**Hand-over after the visit to a chain of fitness clubs**

They want a seated leg curl machine with its own weight stack, about 300 a year. Members train their hamstrings on it, often with no staff present. They are 1.5 to 1.95 m tall and weigh up to 150 kg. They step in from one side, which must stay open, and want to change the load without leaving the seat.

**Space**
- At most 1.6 m long and 1.1 m wide, measured with nobody on it.
- The towers in their rows are 1,550 mm high. Ours must line up within 10 mm.
- At most 280 kg complete, because of upper floors.

**Training**
- At least 80 kg of weights, in steps of 5.5 kg or less.
- With all of it, at least 200 N at the calf through the whole curl, easing toward the end.
- At least 90 degrees of swing from every start setting. The settings must span at least 30 degrees.
- Backrest travel of at least 120 mm; thigh pad height adjustable by at least 100 mm.
- Every adjustment released with one hand and at most 50 N.
- Repetitions counted and shown, with no mains lead.

**Strength and life**
- Strong users push 700 N against the backrest, and 700 N up on the thigh pad.
- About 1,000 repetitions a day for ten years, indoors, with sweat and daily disinfectant.
- EN ISO 20957 applies. Any rope must hold six times its greatest static tension. Fingers must be kept out of the drive.

**Cost:** works cost of 2,200 euros at most.

**Our means:** sheet, tube and bar work, machining, welding, coating, joinery and upholstery in house. Outside we can buy castings, forgings, extrusions, plating, rubber, plastics by any common method, and standard machine parts.

# The design

## What the legs and the room demand

**1. Load cases.** I choose a stack of about 90 kg, which pulls 90 × 9.81 = 880 N. The other cases are 1,500 N on the seat, 700 N on the backrest and 700 N up under the thigh pad. At 300 a year and 2,200 euros, I plan on cut and welded steel, with closed moulds only for small plastic parts, the shoes and the foam.

**2. The tower stands at the user's right.** Behind the backrest it would add its 194 mm depth and a gap to a 1,398 mm machine: about 1,610 mm, over the limit, with the selector out of reach. Beside the seat the width is 952 mm and the pin is at the right hand. The left stays open.

**3. The arm is carried from one side.** A second post would block the way in. So a 30 mm C45 shaft runs in two 6206 bearings on a post in front of the tower, and the roller overhangs. The roller's links hang 316 mm from the pivot, so the calves push with about 121 Nm / 0.316 m = 383 N. With one leg 150 mm off the roller's middle, 383 N × 0.566 m = 217 Nm of bending. With 121 Nm of twist, that gives about 104 MPa at the keyway, against a yield above 300 MPa. The rest is kept for a stack that is let fall. Each repetition is ±52 MPa, or about ±104 with the keyway's notch; C45 endures some 200.

## Turning a curl into a lift

**4. One rope, straight to the stack.** A moving pulley on an 80 kg stack would halve the pull to 392 N. For 200 N at a roller up to 0.40 m from the pivot, the cam's lever would be 80 Nm / 392 N = 204 mm. The tower's upright stands 172 mm behind the pivot. With a direct rope, 80 Nm / 785 N = 102 mm is enough, and the cam gives at least 115.

**5. An eccentric cam.** A disc of 116 mm rope radius, set 22 mm off centre, drops the lever from 137 to 115 mm. The torque eases from 121 to 101 Nm. The disc is closed, so it has no opening for a finger, and it is three laser-cut plates welded together. The keys press on their hubs with 121 Nm / 15 mm = 8.1 kN, or about 84 MPa on 3 × 32 mm. A stack let down hard adds shock, so the hubs are S355.

**6. Rope and pulleys.** The 5.6 mm jacketed steel rope breaks at 14 kN, 16 times its tension. It passes under one pulley and over two. The low pulley's bearing carries nearly twice the tension, 1.75 kN. A 6002 rated at 5.6 kN lasts (5.6/1.75)³ = 33 million turns; ten years need about 7 million. Keeper pins 2 mm off each rim hold a slack rope in its groove.

**7. Stack.** There are seventeen plates and a top plate, 330 × 100 × 20 mm, about 4.9 kg each. They are sawn from flat bar, which needs only drilling; castings would need patterns and machining. They slide on two chromed 20 mm rods and land on rubber bumpers. Sockets carry a dropped stack's blow to the feet.

## Fitting 1.5 to 1.95 m

**8. Start angle.** The arm turns freely on the shaft until a pop pin locks it to an index plate with three holes over 30 degrees. The arm must stop on its buffer before the roller reaches the seat's leg, 120 degrees below the top hole. A fourth hole, 15 degrees under the lowest, would leave only 75 degrees of swing. The pin carries 121 Nm / 88 mm = 1.4 kN. That is 12 MPa of shear in a 12 mm tip, so the same tip serves all three adjustments.

**9. Roller.** It is 150 × 460 mm and hangs on 150 mm links under the arm. They swing about 18 degrees each way, so the roller follows the calf.

**10. Backrest on parallel links.** A slide on the rear beam would be pushed about 0.4 m above its guides, tend to bind, and collect sweat. Two pairs of 230 mm links on bronze bushes move the pad 141 mm without tilting it. It drops up to 20 mm on the way. A gas spring brings it forward, and a lever at the right hand draws the pin.

**11. Thigh pad.** It turns on a 30 mm axle, in the same bushes as the arm, at the end of a 60 × 3 mm tube that reaches in from the post, and locks in five positions. At mid-pad, 700 N × 0.405 m bends the tube to 39 MPa.

## A frame that stays under 280 kg

**12. Flat oval tube, 3 mm wall.** There are about 8.4 m of it, at 2.2 kg per metre for each millimetre of wall. A 5 mm wall would add 37 kg and reach about 287 kg. The seat stands on its own two feet. If the front seat plate takes all 1,500 N, 166 mm ahead of the leg's foot, that bends the 120 × 50 leg to 18 MPa. The 6 mm plate's step sees 750 N × 66 mm / 336 mm³ = 147 MPa. S235 yields at 235, or 1.6 times this load; if users dropping into the seat exceed it, the plate must be 8 mm thick.

**13. Covers.** Tinted acrylic shrouds cover both faces of the tower, except at the selector's slot. A vacuum-formed ABS hood brings the top to 1,551.5 mm. Two steel stays keep the front shroud off the moving plates.

## Making

- **Straight tubes:** sawn, mitred, coped with hole saws. Tower, front leg, handrail and release lever are bent on a mandrel.
- **Flanges, links, sectors, cam:** laser cut. Pop pin holes are drilled.
- **Bearing and bush seats:** bored or reamed after the welds next to them. The bearing housing is bored with only its lugs on, and the thigh sleeve with only its arm on, so both fit the mill.
- **Weldments:** MIG welded in jigs, powder coated.
- **Pulleys, plate bushes, knobs, roller dishes, counter case:** injection moulded, with draft. The pulley is moulded round its bearing.
- **Hood and fascia:** vacuum formed. Shrouds are laser cut and bent hot.
- **Pads:** routed plywood, moulded foam, stapled vinyl leather.
- **Bought:** bearings, bronze bushes, made-up rope, gas spring, buffers, keys, plugs, screws, counter, reed switch and printed labels.

## Assembly

1. Weld, bore and coat the frames; fit the rubber shoes.
2. Stand the stays and rods in the tower. Add bumpers, plates, top plate with stem, then the top beam.
3. Fit buffers, bearings, shaft and cam to the post, and bolt it to the tower.
4. Thread the rope, then fit pulleys and keeper pins.
5. Fit the arm, counterweight, links and roller.
6. Build up the seat frame with its backrest, and bolt it on with the cross ties.
7. Fit the thigh carrier and pad.
8. Adjust the rope until the selector enters every plate.
9. Fit the covers with dry screws, since thread locker cracks acrylic and ABS. Stick on the labels. The selector goes in last.

## Check against the brief

- **Length and width:** met, 1,398 mm with the backrest fully back, and 952 mm.
- **Height:** met, 1,551.5 mm.
- **Mass:** met, about 250 kg.
- **Open side:** met; only the handrail stands left of the seat, about level with it.
- **Load changed from the seat:** met for the upper plates, with pins up to 450 mm above the floor, a little behind and below the hip. The lowest has its pin 130 mm above the floor: to be tested; if it is out of reach, the stack must stand higher.
- **Stack:** met, about 90 kg in 4.9 kg steps.
- **Force at the calf:** met. Even at the end of the curl, with the links at their stop and the roller 0.40 m from the pivot, 880 N × 0.115 m / 0.40 m = 253 N. The torque eases.
- **Swing:** 120, 105 and 90 degrees from the three start holes to the first touch of the buffer. The first two are met; the last has no allowance for welding, where 3.8 mm is a degree. The buffer's pad must move back, as far as the roller still clears the seat's leg. Whether all users can stretch their legs onto the roller at the top hole is to be tested.
- **Start settings:** met, 30 degrees.
- **Backrest and thigh pad:** met, 141 mm, and about 118 mm at the thigh pad's face. The fit from 1.5 to 1.95 m is to be tested.
- **Release force:** an unloaded pin needs 28 to 44 N (1.38 N/mm × 20 to 32 mm): met. The arm's pin also carries what the counterweight leaves unbalanced: to be tested. The backrest lever should need about 20 N, to be tested. The thigh pin is **missed**: it needs an estimated 60 to 90 N, unless the other hand lifts the pad by its handle. A lever must draw it: at 3 to 1, 90 N becomes 30 N. Its pivot on the thigh arm, its fork on the pin and a handle that clears the legs in all five positions have to be worked out.
- **Counting:** no mains lead, as the counter has its own cell; the count is to be tested. A lift that stays below about 70 mm isn't counted.
- **150 kg user, 700 N pushes:** to be proof tested; the sums above cover only the seat and the thigh pad's tube.
- **Ten years:** pulley bearings met by calculation; all else to be tested. Alcohol crazes acrylic and sweat rusts blackened screws: the clubs must be asked what they disinfect with, and the sheet and plating chosen to suit.
- **Rope factor:** met, 16.
- **Fingers out of the drive:** **missed** in part. The cam is closed, but the rope's run onto it is open, and so is a 74 mm wide slot for the selector in front of the moving plates. A fixed guard must enclose the cam and its rope. It has to clear the stop rod, which sweeps 120 degrees beside the cam, and to fit round the post, the bearing housing and the upper tie: its shape and fixings have to be worked out. The slot has to stay open, as on other guarded stacks, so that one hand can move the pin; a label beside it tells users to keep their hands out while the plates move, and the slot is to be checked against EN ISO 20957. Fingers still fit in. The selector's knob stands outside, so the slot could be narrowed to little over the 20 mm magnet. That would keep a hand out, but not a single finger; whether the knob then needs a longer neck to be gripped has to be worked out.
- **EN ISO 20957:** to be tested.
- **Cost:** not costed; that is due before release. Flat bar weights, laser-cut cam, shared pins and formed hood serve it.

One trade-off and two hazards remain. The pivot lies some 65 mm below the knee, and the links and the rolling must take up the difference. If trials show that they don't, the bearing housing must move up the post, with its buffers and the upper tie. A pin that drops in under side load seats fully only when that load is eased. Half in, it could slip and let the arm or a pad go, so its tip has only a 0.5 mm chamfer, behind which the straight tip holds 1.5 mm sooner than behind a 2 mm cone, and a label asks for a trial push before training. How a half-seated pin holds is to be tested. A whole stack falling freely through the full stroke is estimated to bring a 25 mm shaft close to its plastic limit; shaft and keys must be inspected afterwards. With no staff present nobody may do so, so the shaft is 30 mm thick, which bears (30/25)³ = 1.7 times the moment; how it and its keys take such a fall is to be tested, and keys that yield must be made longer. The thigh pin's lever, the cam's guard and the new place of the arm's buffer pad aren't in the model that follows, and all three hold up its release. The printed labels aren't drawn in it either.

design.py (build123d, millimetres) builds the pieces and their assembly, and ends with product, the parts list, where each made piece names the folder of its shop programs. Its other words: bodies: what moves as one, the first standing still; joins: how the copies of a body hold; joints: a tree, each at 0 in the pose drawn; holds_by: the pair that keeps a setting, or hand, or load; stops: copies that meet at the end of a range; loops: pins that close a linkage; couples: gears, screws, belts and cables; followers: pushed along until they touch; springs: their two ends; cables: drawn only; order: each copy with the way it comes from, and how far; show: about six seconds of the product at work; comes_out: pulls right out; seat: steadied by a rider; carries: the load of its use; yearly: how many are made in a year; spec: the ratings, loads, sizes and flows of such a product. Part 1 of 3:

FILE: design.py
"""Seated leg curl machine with a 90 kg weight stack. The user faces -y, and the tower stands at -x."""
from collections import namedtuple
from functools import cache
from math import acos, asin, atan2, cos, degrees, radians, sin, tan

from build123d import *


Section = namedtuple("Section", "w h wall r")
Bore = namedtuple("Bore", "at along d depth kind", defaults=["drill"])
Tube = namedtuple("Tube", "section length start end bores", defaults=[(0, 0), (0, 0), ()])  # ends: (mitre, bevel)
Bent = namedtuple("Bent", "section points radius bores", defaults=[()])
Pad = namedtuple("Pad", "corners thick edge seam nuts")  # corners of one half: (x, y, radius)
X, Y, Z = Vector(1, 0, 0), Vector(0, 1, 0), Vector(0, 0, 1)
BASE = (Align.CENTER, Align.CENTER, Align.MIN)
FLIP = Rot(180, 0, 0)
PITCH, DRILL_POINT = {5: 0.8, 8: 1.25, 10: 1.5, 12: 1.75}, 0.3


def polar(r, angle):
    return Vector(r, 0).rotate(Axis.Z, angle)


def heading(v):
    return degrees(atan2(v.Y, v.X))


def meet(p, a, q, b):
    """Where the line through p at angle a crosses the line through q at angle b."""
    return p + polar((q - p).cross(polar(1, b)).Z / sin(radians(b - a)), a)


def pipe(d, wall=0):
    return Section(d, d, wall, d / 2)


def mirrored(corners):
    return [*corners, *[(-x, *rest) for x, *rest in reversed(corners)]]


# Stock and fits. Points with two coordinates are (y, z), seen from the side.
WALL = 3
TOWER_OVAL, FRAME_OVAL, TIE_OVAL = Section(150, 50, WALL, 25), Section(120, 50, WALL, 25), Section(40, 80, WALL, 20)
FLAT_OVAL, ARM_OVAL = Section(100, 50, WALL, 25), Section(50, 100, WALL, 25)
HALF = 25  # half the depth of the flat oval tubes
THIN, PLATE, HEAVY = 4, 6, 8
PLAY, RUNNING, SLIP, WELD_GAP, TIGHT, GLUE, STRETCH = 0.3, 0.05, 0.03, 0.2, 0.08, 0.08, 0.3
LOW_LIMIT = 0.07  # sawn flat oval tube is drawn this much a side under the nominal size at which it is bought

# Feet and flanges
FOOT_L, FOOT_W, SOLE, SHOE_WALL, SHOE_STRETCH = 144, 70, 8, 3, 2
FLOOR = SOLE + PLATE
FLANGE_W, FLANGE_H, FLANGE_BOLT, NUT_FLANGE = 66, 56, 42, 12
JOINT = HEAVY + NUT_FLANGE

# Tower
TOWER_X, TOWER_Y, TOWER_HALF, TOWER_TOP, TOWER_BEND = -545, 535, 350, 1340, 220
TOWER_FACE, TOWER_SIDE = TOWER_Y - TOWER_HALF - HALF, TOWER_X + TOWER_OVAL.w / 2
TOWER_FEET, BEAM_Z, BEAM_W, BEAM_L = 100, TOWER_TOP + HEAVY, 72, 736
FRONT_BEND, REAR_BEND = [Vector(TOWER_Y + way * (TOWER_HALF - TOWER_BEND), FLOOR + HALF + TOWER_BEND) for way in (-1, 1)]
BEAM_SCREWS = [(x, y) for y in (-TOWER_HALF, TOWER_HALF) for x in (-24, 24)]
ROPE_HOLE = 22  # passes the rope's eye
EAR_Y, EAR_W, EAR_H, EAR_HOLE, BEND_R = 150, 30, 55, 42, 8
PULLEY_R, PULLEY_RIM, GROOVE, CHEEK_GAP, ROPE = 45, 50, 10, 20, 5.6
CAM_X, LOW_PULLEY = TOWER_X - 15, Vector(TOWER_Y - TOWER_HALF - PULLEY_R, 507)
TOP_PULLEY_H, CHEEK_R, KEEPER_D = 54, 62, 6
KEEPERS = [[polar(PULLEY_RIM + 2 + KEEPER_D / 2, a) for a in pair] for pair in ((200, 270), (165, 105), (75, 15))]  # two pins over each rim keep a slack rope in its groove
PULLEYS = [LOW_PULLEY, *[Vector(TOWER_Y + y, BEAM_Z + PLATE + TOP_PULLEY_H) for y in (PULLEY_R - TOWER_HALF, -PULLEY_R)]]

# Weight stack
WEIGHT_L, WEIGHT_W, WEIGHT_T, WEIGHT_R, WEIGHTS, PICKED = 330, 100, 20, 2, 17, 10
ROD_D, ROD_Y, BUSH_SEAT, STEM_D, STEM_TOP, PIN_HOLE = 20, 100, 25, 22, 75, 10.5
SELECTOR_D, SELECTOR_L, STEM_HOLE = 9.9, 80, 12  # the stem's holes take up 1.3 of error in the height of the stack
NECK_D, NECK_L = 14, 36  # the selector's neck brings its knob out through the shroud's slot
ROPE_THREAD, ROPE_ENGAGED, TAKE_UP = 70, 25, 30
ROD_SOCKET = Tube(pipe(30, 4.5), 2 * HALF - WALL)  # takes the blow of a dropped stack from the base plate to the foot
BUMPER = Tube(pipe(60, 19.5), 50)
BASE_Z = FLOOR + 2 * HALF
STACK_Z = BASE_Z + PLATE + BUMPER.length
TOP_PLATE_Z = STACK_Z + WEIGHTS * WEIGHT_T
ROD_L = BEAM_Z - FLOOR - WALL
GUIDE_ROD = Tube(pipe(ROD_D), ROD_L, bores=[Bore((0, 0, ROD_L), -Z, 8, 18, "tap")])
PIN_WAY = Vector(WEIGHT_W / 2, 0, WEIGHT_T / 2)
ROD_HOLES, BUSH_LEDGE, PLATE_BUSH_L = [(0, y, WEIGHT_T) for y in (-ROD_Y, ROD_Y)], 3, 17  # a bush is shut in between its ledge and the plate above, with room over its gate mark
PLATE_BORES = [*[Bore(at, -Z, *size) for at in ROD_HOLES for size in ((ROD_D + 2, WEIGHT_T), (BUSH_SEAT, WEIGHT_T - BUSH_LEDGE, "step"))],
               Bore((0, 0, WEIGHT_T), -Z, STEM_D + 2, WEIGHT_T), Bore(PIN_WAY, -X, PIN_HOLE, SELECTOR_L + 5, "blind")]
BUSH_FLANGE, BUSH_SCREWS = 5, (-20, 20)
GUIDE_BUSH_BORES = [Bore((x, 0, WEIGHT_T + BUSH_FLANGE), -Z, 5.5, BUSH_FLANGE) for x in BUSH_SCREWS]
TOP_PLATE_BORES = [*[Bore(at, -Z, BUSH_SEAT, WEIGHT_T) for at in ROD_HOLES], *[Bore((x, y, z), -Z, 5, 9, "tap") for _, y, z in ROD_HOLES for x in BUSH_SCREWS],
                   Bore((0, 0, WEIGHT_T), -Z, STEM_D + 0.5, WEIGHT_T), Bore(PIN_WAY, -X, 10, WEIGHT_W)]
STEM_THREAD = Bore((0, 0, STEM_TOP), -Z, 12, ROPE_ENGAGED + TAKE_UP, "tap")
STEM_BORES = [Bore((STEM_D / 2, 0, -k * WEIGHT_T), -X, STEM_HOLE if k else 10, STEM_D) for k in range(WEIGHTS + 1)]
TOWER = Bent(TOWER_OVAL, [(0, -TOWER_HALF, TOWER_TOP), (0, -TOWER_HALF, FLOOR + HALF), (0, TOWER_HALF, FLOOR + HALF), (0, TOWER_HALF, TOWER_TOP)], TOWER_BEND,
             [*[Bore((0, y, BASE_Z), -Z, ROD_SOCKET.section.w, 15, "saw") for y in (-ROD_Y, ROD_Y)],
              # the pulley's window is six overlapping hole-saw cuts
              *[Bore((CAM_X - TOWER_X, -TOWER_HALF - HALF, LOW_PULLEY.Y + 16 * (k - 2.5)), Y, 25, 15, "saw") for k in range(6)]])

# Covers; depths are from the tower's middle plane
HOOD_Z, HOOD_WALL, HOOD_BEAD, HOOD_DEPTH, HOOD_WEB, HOOD_DRAFT = 1358, 3, 29.5, 77, 56, 3
ARCH_SIDE, ARCH_RISE, ARCH_CORNER = 24, 140, 95
BAND_H, BAND_R, PANEL, SCREW_HOLE, PANEL_WASHER = 20, HALF + PLAY, 4, 7, 1.2
EAR_BORES = [Bore((HOOD_WALL - HOOD_WEB, y, EAR_HOLE), X, 5, PLATE, "tap through") for y in (-EAR_Y, EAR_Y)]
HOOD_BORES = [Bore((y, BEAM_Z + EAR_HOLE - HOOD_Z, HOOD_WEB), -Z, 6, HOOD_WALL + 1) for y in (-EAR_Y, EAR_Y)]
FACET, FACET_INSET = 41, 30
SHROUD_FACE, SHROUD_HALF, SHROUD_TOP, FACET_FOOT = HOOD_WEB + FACET, TOWER_HALF - FACET_INSET, HOOD_Z - BAND_H - 1, 240
SHROUD_FLAT = SHROUD_HALF - FACET
FRONT_SKIRT = [(-265, FACET_FOOT), (-265, 225), (-218, 225), (-218, 90), (-170, 50), (160, 50), (265, 145), (265, FACET_FOOT)]
REAR_SKIRT = mirrored([(265, FACET_FOOT), (265, 130), (170, 50)])[::-1]
SLOT_W, SLOT_TOP, SLOT_FOOT, TRIM_W = 116, 1192, 70, 21
STAY_D, STAY_L = 20, BEAM_Z - BASE_Z - PLATE  # a bar behind each side of the slot keeps the shroud off the stack
STAYS = [Vector(SHROUD_FACE - PANEL - 0.5 - STAY_D / 2, y) for y in (-84, 84)]
SHROUD_STAY = Tube(pipe(STAY_D), STAY_L, bores=[Bore((0, 0, 0), Z, 8, 18, "tap"), Bore((0, 0, STAY_L), -Z, 8, 18, "tap")])
TAB_Z, TAB_T, TAB_W, TAB_FOOT, TAB_LEG, TAB_HOLE = (330, 930), 5, 30, 34, 38, 26
TAB_CORNER = Vector(TOWER_HALF - HALF, HOOD_WEB - PANEL * 2 ** 0.5 - (FACET_INSET - HALF))
TAB_BORE = Bore(polar(TAB_HOLE, 135), polar(-1, 45), 5, TAB_T, "tap through")
FACET_SCREW = TAB_CORNER + polar(TAB_HOLE, 135) + polar(PANEL, 45)
COUNTER_AT, COUNTER_SCREWS, CASE_H, CASE_WALL, CASE_SINK = Vector(-198, 1157), (-86, 86), 18, 2.5, 4
MAGNET_AT, SWITCH_BLOCK = Vector(-135, TOP_PLATE_Z + WEIGHT_T / 2), Tube(Section(28, 18, 0, 0), 22)
SWITCH_AT = MAGNET_AT + Vector(-9, 80)  # the magnet passes one blade of the reed on its way up and down, in every repetition

# Post, with the thigh tube on top
POST_X, POST_FOOT, POST_KNEE, THIGH_AXIS, PIVOT = -465, Vector(-158, FLOOR), Vector(-60, 335), Vector(-125, 935), Vector(-12, 652)
LEG_A, POST_A = heading(POST_KNEE - POST_FOOT), heading(THIGH_AXIS - POST_KNEE)
HUB_D, COPE = 60, 14
POST_L = (THIGH_AXIS - POST_KNEE).length
POST_LEG = Tube(FRAME_OVAL, (POST_KNEE - POST_FOOT).length, (0, 90 - LEG_A), (0, (POST_A - LEG_A) / 2))  # the knee is a welded mitre
POST = Tube(FRAME_OVAL, POST_L - COPE, (0, (LEG_A - POST_A) / 2), bores=[Bore((FRAME_OVAL.w / 2, 0, POST_L), -X, HUB_D, FRAME_OVAL.w, "saw")])
POST_BACK = POST_KNEE + polar(HALF, POST_A - 90)
SECTOR_X, THIGH_TUBE_X = -70, -542
THIGH_TUBE = Tube(pipe(HUB_D, WALL), SECTOR_X - THIGH_TUBE_X)

# Ties
UPPER_TIE_FROM = Vector(POST_X, *tuple(meet(POST_BACK, POST_A, Vector(0, 780), 0))[:2])
UPPER_TIE_TO = Vector(TOWER_X + 10, TOWER_FACE - JOINT, UPPER_TIE_FROM.Z)
SKEW = heading(UPPER_TIE_TO - UPPER_TIE_FROM) - 90
UPPER_TIE = Tube(TIE_OVAL, (UPPER_TIE_TO - UPPER_TIE_FROM).length, (-SKEW, degrees(atan2(tan(radians(POST_A - 90)), cos(radians(SKEW))))), (-SKEW, 0))
LOWER_TIE_X, TIE_Z, LEG_Y, REAR_POST_Y = POST_X - 20, 168, 254, 818
LOWER_TIE_FROM = meet(POST_FOOT + polar(HALF, LEG_A - 90), LEG_A, Vector(0, TIE_Z), 0)
LOWER_TIE = Tube(TIE_OVAL, TOWER_FACE - JOINT - LOWER_TIE_FROM.X, (0, LEG_A - 90))
CROSS = [(Vector(LEG_Y, TIE_Z), -116), (Vector(REAR_POST_Y, 62), -80)]  # each cross tie's line, and the x at which its stub ends
STUB_X = HALF - FRAME_OVAL.w / 2 - 12
CORNER_X, CORNER_Z = TOWER_SIDE + 14, (TIE_Z + 20, TIE_Z - 20 - HEAVY)  # two plates straddle the tower's front bend and carry both flanges there
FRONT_TIE = Tube(TIE_OVAL, CROSS[0][1] - CORNER_X - 2 * JOINT)
# the rear tie runs askew to the middle of the tower's tube, where a coped stub carries its flange
REAR_A, REAR_X, STUB_COPE = degrees(asin((CROSS[1][0].Y - REAR_BEND.Y) / TOWER_BEND)), TOWER_SIDE + HALF, 12
REAR_SEAT = REAR_BEND + polar(TOWER_BEND, REAR_A)
REAR_RUN = Vector(CROSS[1][1] - REAR_X - 2 * JOINT, REAR_POST_Y - REAR_SEAT.X)
REAR_TIE = Tube(TIE_OVAL, REAR_RUN.length, (heading(REAR_RUN), 0), (heading(REAR_RUN), 0))
TOWER_STUB = Tube(pipe(2 * HALF, WALL), 2 * HALF - STUB_COPE, bores=[Bore((-0.4, HALF, -STUB_COPE), -Y, 2 * HALF + 0.5, 2 * HALF, "saw")])
FRONT_STUB, REAR_STUB = [Tube(TIE_OVAL, STUB_X - x, bores=[Bore((0, TIE_OVAL.h / 2, HALF - FRAME_OVAL.w / 2 - x), -Y, 2 * HALF, TIE_OVAL.h, "saw")]) for _, x in CROSS]

# Pop pins and bushed pivots
BARREL_D, BARREL_BORE, BARREL_GUIDE, BARREL_END, SHORT_PIN, LONG_PIN, PIN_GAP = 25, 16, 10.3, 8, 82, 128, 2
PIN_TIP, PIN_STROKE, PIN_THREAD, SPRING_L, INDEX_HOLE = 12, 12, 20, 36, 13
TIP_CHAMFER, DRIVER_SLOT = 0.5, 2  # a screwdriver in the tip's slot holds the plunger while its knob is tightened
TIP_L = PIN_GAP + HEAVY + DRIVER_SLOT  # the slot stands out beyond the index plate
SPRING_D, SPRING_WIRE, SPRING_COILS, SPRING_FREE = 15, 1.4, 11, 56
KNOB_RIM, KNOB_D, KNOB_CORE, KNOB_THREAD = 26, 48, 31, Bore((0, 0, 0), Z, 8, PIN_THREAD + 3, "tap")
PEG_D, OVERRUN = 16, 1  # a stop peg is welded in both walls of its tube, and stops a degree past the last hole
SHAFT_D, AXLE_D, SLEEVE_D, BUSH_LIP, HUB_LIP, HUB_MOUTH, CAP_T, END_WASHER = 30, 20, 35, 2, 2.5, 18, 4, 2.5
BUSHES = {AXLE_D: (24, 28, BUSH_LIP, 20), SHAFT_D: (35, 40, HUB_LIP, 25)}  # ISO 2795 outside, flange, its thickness and length

# Shaft and cam
HOUSING_X, HOUSING_L, HOUSING_D, HOUSING_BORE, LEAD_IN = -540, 120, 80, 56, 1
HOUSING_FOOT, HORN = meet(POST_KNEE, POST_A, PIVOT, POST_A - 90), 14  # the lugs' horns reach round the post's two noses
MAIN_BEARING, PULLEY_BEARING, BEARING_FIT = (30, 40.2, 62, 16), (15, 20.4, 32, 9), 0.01  # 6206 and 6002
PULLEY_LIP, SEAL_RECESS = 29.5, 28.2  # the lip's bore leaves the mould a land on the 6002's outer ring, outside its seal recess
HOUSING_SEAT, SEAT_DEPTHS = MAIN_BEARING[2] - BEARING_FIT, (MAIN_BEARING[3] + PLAY, MAIN_BEARING[3])  # one seat is deeper, so the spacer sets the bearings' distance
SPACER_D, SPACER_BORE, SPACER_SPIGOT, SPACER_L = 18, 10.5, 4, (CHEEK_GAP - PULLEY_BEARING[3] - PLAY) / 2  # a spigot holds each spacer in its pulley's bearing
KEY_HUB_L, KEY_HUB_D, KEY_W, KEY_H, KEY_L, KEY_SINK, COLLAR = 48, 50, 8, 7, 40, 4, 3  # DIN 6885 key
KEYWAY_TOP = SHAFT_D / 2 - KEY_SINK + KEY_H + PLAY
CAM_HUB_X, INDEX_HUB_X = HOUSING_X - KEY_HUB_L, HOUSING_X + HOUSING_L + KEY_HUB_L
ARM_HUB_X, ARM_HUB_L = INDEX_HUB_X + COLLAR + PLAY + HUB_LIP, 68
SHAFT_X, SHAFT_END = CAM_HUB_X + 0.5, ARM_HUB_X + ARM_HUB_L - HUB_MOUTH + HUB_LIP + PLAY
KEYS = [x - SHAFT_X for x in (CAM_HUB_X + KEY_HUB_L / 2, INDEX_HUB_X - KEY_HUB_L / 2)]
BEARING_SPACER = (38, 31, HOUSING_L - 2 * MAIN_BEARING[3])
CAM_R, CAM_RIM, CAM_T, CAM_CENTRE, ANCHOR_A, CURL = 116, 124, 10, polar(22, -30), 4, 120  # the lever falls from 137 to 115 through the curl
ANCHOR, SHANK_D, SHANK_L = CAM_CENTRE + polar(CAM_R - 3, ANCHOR_A), 9, 28
BUFFER_D, BUFFER_H, STOP_PAD_L, STOP_PAD_T, RETURN_X = 50, 40, 70, 12, -505
STOP_D, STOP_R, STOP_SPARE = 25, 102, 1.5  # with the stack set down, a rod on the cam stands just off a buffer behind the post
RETURN_PAD = meet(POST_BACK, POST_A, PIVOT - polar(STOP_R, POST_A), POST_A - 90)
STOP = RETURN_PAD + polar(STOP_PAD_T + BUFFER_H + STOP_SPARE + STOP_D / 2, POST_A - 90)
STOP_X = CAM_X - CAM_T / 2 - THIN
STOP_ROD = Tube(pipe(STOP_D), RETURN_X + BUFFER_D / 2 - STOP_X)

# Arm and roller
ARM_X, ARM_A, ARM_FRONT, ARM_LINK, ARM_PIN, ARM_PEG = -337, -8, 360, 316, 88, 55
INDEX_X, START_HOLES = INDEX_HUB_X - 1 - HEAVY, (-30, -15, 0)
END_A = ARM_A + START_HOLES[0] + CURL  # from any start hole the arm ends here on a buffer, before the roller reaches the seat's leg
END_PAD = PIVOT - polar(220, END_A) + polar(ARM_OVAL.h / 2 + BUFFER_H + STOP_PAD_T, END_A - 90)
BRACKET_FOOT = meet(POST_KNEE, POST_A, END_PAD, END_A - 90)
COUNTERWEIGHT_Y, COUNTERWEIGHT_D, COUNTERWEIGHT_L, SADDLE_W, SADDLE_SPAN, SADDLE_BOLT = 212, 120, 76, 60, 84, 66
SADDLE_R, SADDLE_CORNER = (COUNTERWEIGHT_D + PLATE) / 2, 18
ARM = Tube(ARM_OVAL, ARM_FRONT + COUNTERWEIGHT_Y - 42, bores=[
    *[Bore((HALF, 0, ARM_FRONT + y), -X, d, 2 * HALF, "saw") for y, d in ((0, HUB_D), (-ARM_LINK, SLEEVE_D), (ARM_PIN, BARREL_D), (COUNTERWEIGHT_Y, COUNTERWEIGHT_D + 2 * (PLATE + WELD_GAP)))],
    Bore((-HALF, 0, ARM_FRONT + ARM_PEG), X, PEG_D, 2 * HALF)])
ARM_STOP = Tube(pipe(PEG_D), ARM_X + HALF - INDEX_X)
COUNTERWEIGHT = Tube(pipe(COUNTERWEIGHT_D), COUNTERWEIGHT_L, bores=[
    Bore(polar(COUNTERWEIGHT_D / 2, 180 + a) + Z * COUNTERWEIGHT_L / 2, polar(1, a), 8, 18, "tap") for a in (-SADDLE_BOLT, SADDLE_BOLT)])
LINK_PIVOT = PIVOT - polar(ARM_LINK, ARM_A)
DROP, ROLLER_LINK_W, ROLLER_SLEEVE_L, SWING_STOP = 150, 40, 54, polar(63, -85)
ROLLER = LINK_PIVOT - Vector(0, DROP)
ROLLER_SPAN = ROLLER_SLEEVE_L + 2 * (BUSH_LIP + PLAY)
STOP_SLEEVE = Tube(pipe(20, 4.5), ROLLER_SPAN)
SWING = degrees(acos((ARM_OVAL.h + STOP_SLEEVE.section.w) / 2 / SWING_STOP.length))
SWINGS = [ARM_A - 90 - heading(SWING_STOP) + way * SWING for way in (-1, 1)]  # the links are drawn hanging plumb, off the middle of their swing
ROLLER_D, ROLLER_HALF, ROLLER_EDGE, ROLLER_SEAM, GATHERS, COVER = 150, 230, 14, 49, 12, 1
BAR_D, BAR_X, DISH_D, DISH_H, DISH_WALL, DISH_FLOOR, DISH_SPIGOT, DISC_D, DISC_T = 40, ARM_X - 39, 128, 19, 3, 86, 20, 116, 1.5
DISH_RIBS, DISH_LEDGE, BARB = 12, 16, 0.4  # the disc snaps in behind a bead, clear of the bar's screw, and is prised out at a notch
BAR_END = ROLLER_HALF + DISH_WALL + 0.5

ROLLER_BAR, ROLLER_CORE = Tube(pipe(BAR_D, WALL), BAR_END - BAR_X), Tube(pipe(50, 2), 2 * ROLLER_HALF)

# Thigh restraint
THIGH_A, THIGH_REACH, THIGH_PIN, THIGH_PEG, THIGH_HOLES, THIGH_HALF = -7, 222, 128, 98, (-27, -18, -9, 0, 9), 225
SLEEVE_X, SLEEVE_L = SECTOR_X + HEAVY + COLLAR + PLAY + HUB_LIP, 110
THIGH_AXLE_END = SLEEVE_X + SLEEVE_L - HUB_MOUTH + HUB_LIP + PLAY
THIGH_ARM = Tube(FLAT_OVAL, THIGH_REACH - HALF - 2 * COPE, bores=[
    *[Bore((FLAT_OVAL.w / 2, 0, s - COPE), -X, d, FLAT_OVAL.w, "saw") for s, d in ((0, HUB_D), (THIGH_PIN, BARREL_D), (THIGH_REACH - HALF, 2 * HALF))],
    Bore((-FLAT_OVAL.w / 2, 0, THIGH_PEG - COPE), X, PEG_D, FLAT_OVAL.w)])
THIGH_STOP = Tube(pipe(PEG_D), (FLAT_OVAL.w - WALL) / 2 - SECTOR_X)
THIGH_NUTS = [(-110, 0), (110, 0)]
HANDLE_X, HANDLE_LEAN, HANDLE_D, RING_D, RING_L, GRIP_D, GRIP_CAP_L = 188, 14, 25, 35, 10, 33, 20

RING_BORE, GRIP_SOCKET = HANDLE_D + 0.5, GRIP_CAP_L - 3
HANDLE_L, GRIP_FROM, KEY_HOLE = 155, 24, 16
HANDLE_SINK = (2 * HALF - WALL) / cos(radians(HANDLE_LEAN))  # a handle is welded in both walls of the cross tube
HANDLE = Tube(pipe(HANDLE_D, 2), HANDLE_L + HANDLE_SINK, (HANDLE_LEAN, 0))
HANDLE_AXES = [(Vector(0, HALF, THIGH_HALF + way * HANDLE_X), Y.rotate(Axis.X, -way * HANDLE_LEAN)) for way in (-1, 1)]
CROSS_TUBE = Tube(FLAT_OVAL, 2 * THIGH_HALF, bores=[
    *[Bore((0, way * HALF, THIGH_HALF + x), -way * Y, d, 12) for x, _ in THIGH_NUTS for way, d in ((1, KEY_HOLE), (-1, 9))],
    *[Bore(at + axis * 6, -axis, HANDLE_D, 16, "saw") for at, axis in HANDLE_AXES], *[Bore(at - axis * HANDLE_SINK - Y * WALL, Y, HANDLE_D - 3, WALL) for at, axis in HANDLE_AXES]])
GRIP = Tube(pipe(GRIP_D, 4 + STRETCH), HANDLE_L - GRIP_SOCKET - GRIP_FROM)
SET_SCREW = Bore((RING_D / 2, 0, RING_L / 2), -X, 5, 10, "tap through")

# Seat frame
SEAT_FRONT, SEAT_A, LEG_KNEE, LEG_LEAN, BEAM_LEVEL, BEAM_END, SEAT_BLOCK_T = Vector(16, 602), -21, Vector(LEG_Y, 322), 124, 305, 955, 15
LEG_TOP = meet(LEG_KNEE, LEG_LEAN, SEAT_FRONT + polar(PLATE, SEAT_A - 90), SEAT_A)
LEG_HEAD = Tube(FRAME_OVAL, 55, end=(0, 90 + SEAT_A - LEG_LEAN), bores=[Bore((0, -HALF, 76), Y, 6, WALL)])  # the mitred top is butt welded to the bent leg
LEG_SEAM = LEG_TOP - polar(LEG_HEAD.length, LEG_LEAN)
LEG = Bent(FRAME_OVAL, [(0, LEG_Y, FLOOR), (0, LEG_Y, LEG_KNEE.Y), (0, LEG_SEAM.X, LEG_SEAM.Y)], 200)
SEAT_PLATES, SEAT_BOLT = ((LEG_TOP - SEAT_FRONT).dot(polar(1, SEAT_A)), 360), (130, 22)
BEAM_LINE = SEAT_FRONT + polar(PLATE + SEAT_BLOCK_T + HALF, SEAT_A - 90)
BEAM_FROM, BEAM_KNEE = meet(BEAM_LINE, SEAT_A, LEG_KNEE + polar(HALF + PLATE, LEG_LEAN - 90), LEG_LEAN), meet(BEAM_LINE, SEAT_A, Vector(0, BEAM_LEVEL), 0)
BEAM_PLATE_H = 94  # a plate closes the beam's mitre, which is wider than the leg's flat
BACK_PIN, BACK_PEG = BEAM_KNEE - polar(50, SEAT_A), BEAM_KNEE + Vector(24, 0)
RAIL_AT, RAIL_X, RAIL_RING = meet(BEAM_LINE + polar(HALF + HANDLE_D / 2, SEAT_A - 90), SEAT_A, Vector(508, 0), 90), 292, 62
SEAT_BEAM = Tube(FRAME_OVAL, (BEAM_KNEE - BEAM_FROM).length, (0, LEG_LEAN - SEAT_A - 90), (0, -SEAT_A / 2),
                 [Bore((FRAME_OVAL.w / 2, 0, (BACK_PIN - BEAM_FROM).length), -X, BARREL_D, FRAME_OVAL.w, "saw")])
REAR_BEAM = Tube(FRAME_OVAL, BEAM_END - BEAM_KNEE.X, (0, SEAT_A / 2), bores=[Bore((FRAME_OVAL.w / 2, 0, BACK_PEG.X - BEAM_KNEE.X), -X, PEG_D, FRAME_OVAL.w)])
REAR_POST = Tube(FRAME_OVAL, BEAM_LEVEL - HALF - PLATE - FLOOR)
SEAT_BLOCK = Tube(Section(40, SEAT_BLOCK_T, 0, 0), 60)
RAIL_HALF = [Vector(RAIL_X, RAIL_AT.X, RAIL_AT.Y), Vector(RAIL_X, RAIL_AT.X, 502), Vector(RAIL_X, 310, 561)]
HANDRAIL = Bent(pipe(HANDLE_D, 4), [*[(-p.X, p.Y, p.Z) for p in RAIL_HALF[::-1]], *map(tuple, RAIL_HALF)], 70)

# Backrest: a parallelogram of links, locked by a pop pin and pushed forward by a gas spring
LINK_L, LINK_W, LINK_A, BACK_SLEEVE_L, BACK_HOLES = 230, 50, 84, 120, (-18, -9, 0, 9, 18)
LINK_SPAN = BACK_SLEEVE_L + 2 * (BUSH_LIP + PLAY)
BACK_STOP = Tube(pipe(PEG_D), (LINK_SPAN + FRAME_OVAL.w - WALL) / 2 + HEAVY)
LOW_AXES = [Vector(725, BEAM_LEVEL - HALF - SLEEVE_D / 2), Vector(REAR_POST_Y + HALF + SLEEVE_D / 2, 240)]
TOP_AXES = [p + polar(LINK_L, LINK_A) for p in LOW_AXES]
BACK_FOOT, BACK_A, CARRIER_A = Vector(574, 505), 65, heading(LOW_AXES[1] - LOW_AXES[0])
CARRIER_FROM = meet(TOP_AXES[0], CARRIER_A, BACK_FOOT + polar(HEAVY, BACK_A - 90), BACK_A)
CARRIER = Tube(FLAT_OVAL, (TOP_AXES[1] - CARRIER_FROM).length + 30, (0, BACK_A - CARRIER_A - 90),
               bores=[Bore((FLAT_OVAL.w / 2, 0, (p - CARRIER_FROM).length), -X, SLEEVE_D, FLAT_OVAL.w, "saw") for p in TOP_AXES])
GUSSET_AT = meet(TOP_AXES[0] + polar(HALF, CARRIER_A + 90), CARRIER_A, CARRIER_FROM, BACK_A)
GAS_LOW, GAS_TOP, GAS_BODY, GAS_EYE, GAS_LENGTHS = Vector(645, 132), Vector(288, 392), 270, 10, (300, 500)
STUD_D, STUD_THREAD, GAS_LUG_X = 16, 14, 14
LONG_STUD, SHORT_STUD = LINK_SPAN / 2 + HEAVY + 3, GAS_LUG_X + HEAVY + 3

# Release: a lever at the user's right hand, whose fork draws the backrest's pin. Points are (outward, up, back) from its pivot
FORK_BOSS, FORK_R, FORK_NOSE, RELEASE_D, RELEASE_LUG_T, RELEASE_HOLE, RELEASE_GRIP = 13, 10, Vector(6, 45), 16, 15, 10.2, 100
RELEASE_LEVER = Bent(pipe(RELEASE_D, 3), [(-2, 76, 0), (165, 193, 0), (175, 325, 0)], 48)
RELEASE_X, SPOOL_L, SPOOL_MOUTH = LINK_SPAN / 2 - PIN_GAP - LONG_PIN - PLAY - FORK_BOSS, PLAY + FORK_BOSS + FORK_NOSE.X + FORK_R, (8.5, 3)
RELEASE = heading(FORK_NOSE) - degrees(acos((FORK_NOSE.X + PIN_STROKE) / FORK_NOSE.length))

# Pads
BOARD, WELT, TURN_UNDER = 15, 1.5, 15  # the cover is turned under, and stapled in a rebate of the board
VENT = Bore((0, -WELT - COVER, 12), Y, 6, COVER)
SEAT = Pad([(226, 0, 24), (220, 448, 40)], 57, 16, 20, [(way * SEAT_BOLT[0], s + SEAT_BOLT[1]) for s in SEAT_PLATES for way in (-1, 1)])
BACK = Pad([(145, 0, 70), (200, 160, 240), (146, 310, 300), (102, 552, 45)], 61, 20, 38, [(x, y) for y in (90, 400) for x in (-45, 45)])
THIGH = Pad([(THIGH_HALF - 2, -45, 16), (THIGH_HALF - 2, 45, 16)], 50, 10, 36, THIGH_NUTS)


# ---- Features that many pieces share

def profile(s, under=0):
    """The section of a tube or bar."""
    with BuildSketch() as sketch:
        for inset, mode in ((under, Mode.ADD), (s.wall, Mode.SUBTRACT))[:1 + bool(s.wall)]:
            w, h = s.w - 2 * inset, s.h - 2 * inset
            if not s.r:
                Rectangle(w, h, mode=mode)
            elif w == h:
                Circle(w / 2, mode=mode)
            else:
                SlotOverall(max(w, h), min(w, h), rotation=90 * (h > w), mode=mode)
    return sketch.sketch


def drill(bores):
    """Holes in the piece being built. A blind thread's core hole runs three pitches further; a step ends in the drill's cone."""
    for b in bores:
        with Locations(Plane(b.at, z_dir=b.along)):
            Cylinder(b.d / 2, b.depth, align=BASE, mode=Mode.SUBTRACT)
            if b.kind == "tap":
                Cylinder(round(b.d - PITCH[b.d], 1) / 2, b.depth + 3 * PITCH[b.d], align=BASE, mode=Mode.SUBTRACT)
            if b.kind == "step":
                with Locations((0, 0, b.depth)):
                    Cone(b.d / 2, 0, b.d * DRILL_POINT, align=BASE, mode=Mode.SUBTRACT)


def sawn(tube):
    """A length of stock along z, with its mitres and holes."""
    with BuildPart() as piece:
        with BuildSketch(Plane.XY.offset(-100)):
            add(profile(tube.section, LOW_LIMIT if tube.section in (FRAME_OVAL, TIE_OVAL, FLAT_OVAL, ARM_OVAL) else 0))
        extrude(amount=tube.length + 200)
        for z, (mitre, bevel), keep in ((0, tube.start, Keep.TOP), (tube.length, tube.end, Keep.BOTTOM)):
            split(bisect_by=Plane((0, 0, z), z_dir=(-tan(radians(mitre)), -tan(radians(bevel)), 1)), keep=keep)
        drill(tube.bores)
    return piece.part


def bent(tube):
    with BuildPart() as piece:
        with BuildLine() as path:
            FilletPolyline(*tube.points, radius=tube.radius)
        along = Vector(tube.points[1]) - Vector(tube.points[0])
        with BuildSketch(Plane(tube.points[0], x_dir=X if abs(along.X) < 1 else Y, z_dir=along)):
            add(profile(tube.section))
        sweep(path=path.wire())
        drill(tube.bores)
    return piece.part


def outline(*corners):
    """A face from corners (x, y) or (x, y, radius)."""
    with BuildSketch() as sketch:
        points = [tuple(c)[:2] for c in corners]
        with BuildLine():
            Polyline(*points, close=True)
        make_face()
        for c in corners:
            if len(tuple(c)) > 2 and tuple(c)[2]:
                fillet(sketch.vertices().sort_by_distance(tuple(c)[:2])[0], tuple(c)[2])
    face = sketch.face()
    return face if face.normal_at().Z > 0 else -face


def plate(face, thick, *holes):
    """A flat piece on z = 0; holes are (diameter, centres)."""
    with BuildPart() as piece:
        with BuildSketch():
            add(face)
            for d, centres in holes:
                with Locations(*centres):
                    Circle(d / 2, mode=Mode.SUBTRACT)
        extrude(amount=thick)
    return piece.part


def turned(*points, bores=()):
    """A piece revolved about z from (diameter, z) or (diameter, z, corner radius) points."""
    with BuildPart() as piece:
        with BuildSketch(Plane.XZ):
            add(outline(*[(d / 2, *rest) for d, *rest in points]))
        revolve(axis=Axis.Z)
        drill(bores)
    return piece.part


def ring(outer, inner, length):
    return turned((inner, 0), (outer, 0), (outer, length), (inner, length))


def chamfered(d, z0, z1, c=1):
    return [(d - 2 * c, z0), (d, z0 + c), (d, z1 - c), (d - 2 * c, z1)]


def end_threads(length):
    return [Bore((0, 0, 0), Z, 10, 21, "tap"), Bore((0, 0, length), -Z, 10, 21, "tap")]


def sector(hub, r, a0, a1):
    """A sector of radius r from angle a0 to a1, with a round hub at its centre."""
    with BuildSketch() as sketch:
        with BuildLine():
            CenterArc((0, 0), r, a0, a1 - a0)
            lean = degrees(acos(hub / r))
            Line(polar(r, a1), polar(hub, a1 + lean))
            CenterArc((0, 0), hub, a1 + lean, 360 + a0 - a1 - 2 * lean)
            Line(polar(hub, a0 - lean), polar(r, a0))
        make_face()
        fillet([v for v in sketch.vertices() if Vector(v).length > r - 1], 8)
    return sketch.sketch


def peg_slot(r, a0, a1):
    """The arc slot whose ends stop a peg just past a0 and a1."""
    spare = degrees(0.5 / r) - OVERRUN
    return SlotArc(CenterArc((0, 0), r, a0 + spare, a1 - a0 - 2 * spare), PEG_D + 1)


def strip(points, thick, radius):
    """The section of a bent strip: its outer face follows the points, and it bends to the left."""
    with BuildSketch() as sketch:
        with BuildLine():
            FilletPolyline(*points, radius=radius + thick)
            offset(amount=thick, side=Side.LEFT)
        make_face()
    return sketch.sketch


# ---- Frame

def make_tower():
    return bent(TOWER)


def make_tower_cap():
    return plate(SlotOverall(TOWER_OVAL.w - WALL, TOWER_OVAL.h - WALL), HEAVY, (8, [(x, 0) for x, _ in BEAM_SCREWS[:2]]), (ROPE_HOLE, [(0, 0)]))


def make_foot():
    return plate(SlotOverall(FOOT_L, FOOT_W), PLATE, (10, [(0, 0)]))


def make_shoe():
    with BuildPart() as shoe:
        with BuildSketch():
            SlotOverall(FOOT_L + 2 * SHOE_WALL, FOOT_W + 2 * SHOE_WALL)
        extrude(amount=FLOOR)
        fillet(shoe.edges().group_by(Axis.Z)[0], 2)
        with BuildSketch(Plane.XY.offset(SOLE)):
            SlotOverall(FOOT_L - SHOE_STRETCH, FOOT_W - SHOE_STRETCH)
        extrude(amount=FLOOR, mode=Mode.SUBTRACT)
    return shoe.part


def flange(thick, hole):
    diamond = outline((FLANGE_W, 0, 15), (0, FLANGE_H, 24), (-FLANGE_W, 0, 15), (0, -FLANGE_H, 24))
    return plate(diamond, thick, (hole, [(-FLANGE_BOLT, 0), (FLANGE_BOLT, 0)]), (14, [(0, 0)]))


def make_flange():
    return flange(HEAVY, 11)


def make_nut_flange():
    return flange(NUT_FLANGE, 10)


def make_post_leg():
    return sawn(POST_LEG)


def make_post():
    return sawn(POST)


def make_thigh_tube():
    return sawn(THIGH_TUBE)


def make_upper_tie():
    return sawn(UPPER_TIE)


def make_lower_tie():
    return sawn(LOWER_TIE)


def make_front_tie():
    return sawn(FRONT_TIE)


def make_rear_tie():
    return sawn(REAR_TIE)


def corner_plate(z):
    """The notch fits the tower's bend where the plate crosses it."""
    outer, inner = (FRONT_BEND.X - (r * r - (FRONT_BEND.Y - h) ** 2) ** 0.5 for r, h in ((TOWER_BEND + HALF, z + HEAVY), (TOWER_BEND - HALF, z)))
    notch = Pos(TOWER_X, (outer + inner) / 2) * RectangleRounded(TOWER_OVAL.w, inner - outer, HALF)
    return plate(outline((TOWER_X, TOWER_FACE), (CORNER_X, TOWER_FACE), (CORNER_X, LEG_Y + 34), (TOWER_X, inner + 14)) - notch, HEAVY)


def make_upper_corner():
    return corner_plate(CORNER_Z[0])


def make_lower_corner():
    return corner_plate(CORNER_Z[1])


def make_tower_stub():
    return sawn(TOWER_STUB)


def make_front_stub():
    return sawn(FRONT_STUB)


def make_rear_stub():
    return sawn(REAR_STUB)


def make_leg():
    return bent(LEG)


def make_leg_head():
    return sawn(LEG_HEAD)


def make_seat_beam():
    return sawn(SEAT_BEAM)


def make_beam_plate():
    return plate(RectangleRounded(FRAME_OVAL.w, BEAM_PLATE_H, 30), PLATE)


def make_rear_beam():
    return sawn(REAR_BEAM)


def make_rear_post():
    return sawn(REAR_POST)


def make_post_cap():
    return plate(SlotOverall(FRAME_OVAL.w - WALL, FRAME_OVAL.h - WALL), PLATE)


def make_seat_block():
    return sawn(SEAT_BLOCK)


def make_seat_plate():
    x, y = SEAT_BOLT
    return plate(outline(*mirrored([(64, -50, 20), (64, -6, 10), (x + 28, -6, 10), (x + 28, 50, 10)])), PLATE, (9, [(-x, y), (x, y)]))


def make_handrail():
    return bent(HANDRAIL)


# ---- Stack and rope run

def make_rod_socket():
    return sawn(ROD_SOCKET)


def stay_tabs():
    return [Pos(0, p.Y) * RectangleRounded(p.X + STAY_D / 2, 28, 5, align=(Align.MIN, Align.CENTER)) for p in STAYS]


def make_base_plate():
    face = RectangleRounded(TOWER_OVAL.w - 2 * HALF, 2 * (TOWER_HALF - TOWER_BEND), 5) + stay_tabs()
    return plate(face, PLATE, (ROD_D + 0.5, [(0, -ROD_Y), (0, ROD_Y)]), (9, STAYS))


def beam_web():
    return plate(RectangleRounded(BEAM_W, BEAM_L, 5) + stay_tabs(), PLATE, (9, [*BEAM_SCREWS, (0, -ROD_Y), (0, ROD_Y), *STAYS]), (ROPE_HOLE, [(0, -TOWER_HALF), (0, 0)]))


def make_top_beam():
    face = HOOD_WEB - HOOD_WALL
    web = beam_web()
    with BuildPart() as beam:
        add(web)
        for y in (-EAR_Y, EAR_Y):
            with BuildSketch(Plane.XZ.offset(y)):
                add(strip([(-face, EAR_H), (-face, 0), (-BEAM_W / 2, 0)], PLATE, BEND_R))
            extrude(amount=EAR_W / 2, both=True)
        drill(EAR_BORES)
    return beam.part


def make_top_cheek():
    a, b = (Vector(p.X - TOWER_Y, TOP_PULLEY_H) for p in PULLEYS[1:])
    face = split(Pos((a + b) / 2) * SlotCenterToCenter(b.X - a.X, 2 * CHEEK_R), Plane.ZX)
    return plate(face, THIN, (11, [a, b]), (KEEPER_D, [axle + pin for axle, pins in zip((a, b), KEEPERS[1:]) for pin in pins]))


def make_pulley_guard():
    back = TOWER_FACE - LOW_PULLEY.X
    face = outline((back, -CHEEK_R), (back, PULLEY_RIM), (-6, PULLEY_RIM, 20), (-CHEEK_R, -6, 20), (-CHEEK_R, -CHEEK_R, 45))
    return plate(face, THIN, (11, [(0, 0)]), (KEEPER_D, KEEPERS[0]))


def make_pulley():
    """It is moulded round its bearing, with a lip on each side."""
    _, _, seat, width = PULLEY_BEARING
    root, rim = 2 * PULLEY_R - ROPE, 2 * PULLEY_RIM
    flank = [(seat, width / 2), (PULLEY_LIP, width / 2), (PULLEY_LIP + 0.1, 6.5), (seat + 6.6, 6.5), (seat + 7, 1.8, 1.5), (root - 9, 1.8, 2), (root + 3, 7), (rim, 8), (rim, GROOVE / 2), (root, 2.6, 2.4)]
    return turned(*flank, *[(d, -z, *r) for d, z, *r in flank[::-1]])


def make_pulley_spacer():
    seat = PULLEY_BEARING[0] + BEARING_FIT
    return turned((SPACER_BORE, -SPACER_SPIGOT), *chamfered(seat, -SPACER_SPIGOT, 0, 0.5)[:2], (seat, 0), (SPACER_D, 0), (SPACER_D, SPACER_L), (SPACER_BORE, SPACER_L))


def weight(bores):
    with BuildPart() as piece:
        Box(WEIGHT_W, WEIGHT_L, WEIGHT_T, align=BASE)
        fillet(piece.edges().filter_by(Axis.Y), WEIGHT_R)
        drill(bores)
    return piece.part

def make_weight_plate():
    return weight(PLATE_BORES)


def make_top_plate():
    return weight(TOP_PLATE_BORES)


def make_plate_bush():
    return turned((ROD_D + 0.7, 0), (BUSH_SEAT - 3, 0), (BUSH_SEAT - 0.5, 2.5 * DRILL_POINT), (BUSH_SEAT - 0.15, PLATE_BUSH_L), (ROD_D + 1.1, PLATE_BUSH_L))

def make_guide_bush():
    seat, top = BUSH_SEAT - 2 * RUNNING, WEIGHT_T + BUSH_FLANGE
    return turned((ROD_D + 0.5, 1), (seat - 1, 1), (seat, 2), (seat, WEIGHT_T), (55, WEIGHT_T), (55, top), (29, top), (29, 59), (27, 60), (ROD_D + 0.5, 60), bores=GUIDE_BUSH_BORES)


def make_guide_rod():
    return sawn(GUIDE_ROD)


def make_bumper():
    return sawn(BUMPER)


def make_stem():
    tip = -WEIGHTS * WEIGHT_T - 28
    return turned((0, tip), (12, tip), (STEM_D, tip + 15), (STEM_D, STEM_TOP - 1), (STEM_D - 2, STEM_TOP), (0, STEM_TOP),
                  bores=[STEM_THREAD, *STEM_BORES])


def make_selector_pin():
    end = NECK_L + PIN_THREAD
    return turned((0, -SELECTOR_L), (6, -SELECTOR_L), (SELECTOR_D, 4 - SELECTOR_L), (SELECTOR_D, 0), (NECK_D, 0), (NECK_D, NECK_L), (8, NECK_L), (8, end - 1), (6, end), (0, end))


# ---- Shaft, cam and arm

def post_plate(*corners, lean=0):
    """A plate across the post, coped round its back and both noses; y runs rearward from the post's middle."""
    half, shift = FRAME_OVAL.w / 2, HALF / cos(radians(lean)) - HALF + HEAVY / 2 * tan(radians(lean))
    return plate(outline((-half, HORN + shift), (half, HORN + shift), *corners) - Pos(0, shift) * SlotOverall(FRAME_OVAL.w, FRAME_OVAL.h), HEAVY)


def make_housing_lug():
    half, reach = FRAME_OVAL.w / 2, (PIVOT - HOUSING_FOOT).length
    return post_plate((half, HALF + 5), (HOUSING_X + HOUSING_L - POST_X - 5, reach), (-half, reach))


def make_stop_bracket():
    half, reach, tip = FRAME_OVAL.w / 2, (END_PAD - BRACKET_FOOT).length, ARM_X + BUFFER_D / 2 - POST_X
    return post_plate((half, reach, 12), (tip, reach), (tip, reach + 24, 8), (10, reach + 45, 30), (-half, 2 * HALF, 30), lean=POST_A - END_A)


def make_stop_pad():
    return plate(Pos((STOP_PAD_L - BUFFER_D) / 2, 0) * RectangleRounded(STOP_PAD_L, BUFFER_D, 6), STOP_PAD_T, (10, [(0, 0)]))


def make_bearing_housing():
    seat, (near, far) = HOUSING_SEAT, SEAT_DEPTHS
    return turned((seat, LEAD_IN), (seat + 2 * LEAD_IN, 0), *chamfered(HOUSING_D, 0, HOUSING_L), (seat + 2 * LEAD_IN, HOUSING_L), (seat, HOUSING_L - LEAD_IN),
                  (seat, HOUSING_L - far), (HOUSING_BORE, HOUSING_L - far), (HOUSING_BORE, near), (seat, near))


def make_bearing_spacer():
    return ring(*BEARING_SPACER)


def make_main_shaft():
    """Hubs and inner rings slide on, and the end screw clamps them against the collar."""
    collar, length, seat, journal = INDEX_HUB_X - SHAFT_X, SHAFT_END - SHAFT_X, SHAFT_D - SLIP, SHAFT_D - RUNNING
    with BuildPart() as shaft:
        add(turned((0, 0), *chamfered(seat, 0, collar)[:2], (seat, collar), (38, collar), (38, collar + COLLAR), (journal, collar + COLLAR),
                   *chamfered(journal, collar, length)[2:], (0, length), bores=end_threads(length)))
        with BuildSketch(Plane.YZ.offset(SHAFT_D / 2 - KEY_SINK)):
            with Locations(*[(0, z) for z in KEYS]):
                SlotOverall(KEY_L, KEY_W, rotation=90)
        extrude(amount=KEY_H, mode=Mode.SUBTRACT)
    return shaft.part


def make_key_hub():
    with BuildPart() as hub:
        add(turned((SHAFT_D, 0), (39, 0), (39, COLLAR), (KEY_HUB_D, COLLAR), *chamfered(KEY_HUB_D, 0, KEY_HUB_L, 0.5)[2:], (SHAFT_D, KEY_HUB_L)))
        Box(KEYWAY_TOP, KEY_W, KEY_HUB_L, align=(Align.MIN, Align.CENTER, Align.MIN), mode=Mode.SUBTRACT)
    return hub.part


def make_cam_washer():
    return plate(Circle(21), PLATE, (10.5, [(0, 0)]))


def make_end_washer():
    return plate(Circle(19), END_WASHER, (10.5, [(0, 0)]))


def make_index_plate():
    first, last = ARM_A + START_HOLES[0], ARM_A + START_HOLES[-1]
    return plate(sector(36, ARM_PIN + 16, first - 12, last + 12) - peg_slot(ARM_PEG, first, last), HEAVY,
                 (KEY_HUB_D + WELD_GAP, [(0, 0)]), (INDEX_HOLE, [polar(ARM_PIN, ARM_A + a) for a in START_HOLES]))


def cam_face(r):
    return Pos(CAM_CENTRE) * Circle(r)


def make_cam_core():
    bed = Pos(ANCHOR) * Rot(0, 0, ANCHOR_A) * (Circle(12) + Pos(10 - SHANK_D / 2, 0) * Rectangle(20, 80))  # for the rope's eye and its shank
    return plate(cam_face(CAM_R - ROPE / 2) - bed, CAM_T, (KEY_HUB_D + WELD_GAP, [(0, 0)]), (STOP_D + WELD_GAP, [STOP - PIVOT]))


def make_cam_cheek():
    return plate(cam_face(CAM_RIM), THIN, (KEY_HUB_D + WELD_GAP, [(0, 0)]), (STOP_D + WELD_GAP, [STOP - PIVOT]), (8.5, [ANCHOR]))


def make_stop_rod():
    return sawn(STOP_ROD)


def hub(length):
    seat, mouth, floor = BUSHES[SHAFT_D][0], HUB_D - 2 * WALL, length - HUB_MOUTH
    return turned((seat, LEAD_IN), (seat + 2 * LEAD_IN, 0), *chamfered(HUB_D, 0, length, 0.5), (mouth, length), (mouth, floor), (seat + 2 * LEAD_IN, floor), (seat, floor - LEAD_IN))


def make_arm_hub():
    return hub(ARM_HUB_L)


def make_arm():
    return sawn(ARM)


def make_saddle():
    with BuildPart() as saddle:
        with BuildSketch(Plane.XZ):
            with Locations((SADDLE_R, 0)):
                Rectangle(PLATE, SADDLE_W)
        revolve(axis=Axis.Z, revolution_arc=2 * SADDLE_SPAN)
        fillet([e for e in saddle.edges().filter_by(GeomType.LINE) if abs(e.length - PLATE) < 0.01], SADDLE_CORNER)
        drill([Bore(polar(SADDLE_R + PLATE, SADDLE_SPAN + a), polar(-1, SADDLE_SPAN + a), 9, 2 * PLATE) for a in (-SADDLE_BOLT, SADDLE_BOLT)])
    return saddle.part


def make_counterweight():
    return turned((0, 0), *chamfered(COUNTERWEIGHT_D, 0, COUNTERWEIGHT_L, 2), (0, COUNTERWEIGHT_L), bores=COUNTERWEIGHT.bores)


def make_arm_stop():
    return sawn(ARM_STOP)


# ---- Pop pins

def barrel(length):
    floor = length - BARREL_END
    return turned((BARREL_BORE, 0), *chamfered(BARREL_D, 0, length), (BARREL_GUIDE, length), (BARREL_GUIDE, floor), (BARREL_BORE - 0.5, floor), (BARREL_BORE - 0.5, floor - 2), (BARREL_BORE, floor - 2))


def plunger_blank(length):
    seat, shoulder, end = length - BARREL_END - SPRING_L, length - BARREL_END - PIN_STROKE, length + PIN_THREAD
    return turned((0, -TIP_L), (PIN_TIP - 2 * TIP_CHAMFER, -TIP_L), (PIN_TIP, TIP_CHAMFER - TIP_L), (PIN_TIP, 0), (BARREL_BORE - PLAY, 0), (BARREL_BORE - PLAY, seat),
                  (11.6, seat), (11.6, shoulder), (BARREL_GUIDE - PLAY, shoulder), (BARREL_GUIDE - PLAY, length), (8, length), (8, end - 1), (6, end), (0, end))


def plunger(length):
    with BuildPart() as piece:
        add(plunger_blank(length))
        with BuildSketch(Plane.XY.offset(-TIP_L)):
            Rectangle(DRIVER_SLOT, BARREL_BORE)
        extrude(amount=DRIVER_SLOT, mode=Mode.SUBTRACT)
    return piece.part


def make_short_barrel():
    return barrel(SHORT_PIN)


def make_long_barrel():
    return barrel(LONG_PIN)


def make_short_plunger():
    return plunger(SHORT_PIN)


def make_long_plunger():
    return plunger(LONG_PIN)


def make_pin_spring():
    return ring(SPRING_D, SPRING_D - 2 * SPRING_WIRE, SPRING_L)


def knob_blank():
    with BuildPart() as knob:
        with BuildSketch(Plane.XY.offset(KNOB_CORE)):
            with PolarLocations(0, 4, angular_range=180):
                Rectangle(KNOB_D - 5, 2.4)
        extrude(amount=-16, taper=1)
        add(turned((0, 14), (15, 14), (KNOB_D - 4, KNOB_RIM + 1), (KNOB_D - 4, KNOB_CORE), (0, KNOB_CORE)), mode=Mode.INTERSECT)
        add(turned((0, 0), (14.5, 0), (15.1, KNOB_CORE), (KNOB_D - 6.4, KNOB_CORE - 2), (KNOB_D - 6, KNOB_RIM), (KNOB_D, KNOB_RIM), (KNOB_D - 0.6, 32, 4), (20, 34, 40), (0, 34)))
        add(turned((0, 0), (8.6, 0), (8.4, 3), (6.8, 3), (6.3, KNOB_CORE), (0, KNOB_CORE)), mode=Mode.SUBTRACT)
    return knob.part


def make_knob():
    with BuildPart() as knob:
        add(knob_blank())
        drill([KNOB_THREAD])
    return knob.part


# ---- Roller

def sleeve(length):
    seat = BUSHES[AXLE_D][0]
    return turned((seat, 0), *chamfered(SLEEVE_D, 0, length, 0.5), (seat, length))


def axle(length):
    return turned((0, 0), *chamfered(AXLE_D - RUNNING, 0, length, 0.5), (0, length), bores=end_threads(length))


def make_roller_sleeve():
    return sleeve(ROLLER_SLEEVE_L)


def make_roller_axle():
    return axle(ROLLER_SPAN)


def make_roller_link():
    r = ROLLER_LINK_W / 2
    face = outline((-r, 0), (-r, 14 - DROP), (r, 14 - DROP), (r, 0)) + Circle(r) - Pos(0, -DROP) * Circle(BAR_D / 2)
    return plate(face, HEAVY, (10.5, [(0, 0), SWING_STOP]), (7, [(-5, -86)]))


def make_link_web():
    return plate(Rectangle(ROLLER_SPAN, 25), PLATE)


def make_stop_sleeve():
    return sawn(STOP_SLEEVE)


def make_roller_bar():
    return sawn(ROLLER_BAR)


def make_bar_nut():
    return plate(Circle(BAR_D / 2 - WALL - WELD_GAP), NUT_FLANGE, (10, [(0, 0)]))


def make_bar_collar():
    return plate(Circle(BAR_D / 2 + 8), THIN, (BAR_D + WELD_GAP, [(0, 0)]))


def make_bar_washer():
    return plate(Circle(BAR_D / 2 + 6), 3, (10.5, [(0, 0)]))


def make_roller_core():
    return sawn(ROLLER_CORE)
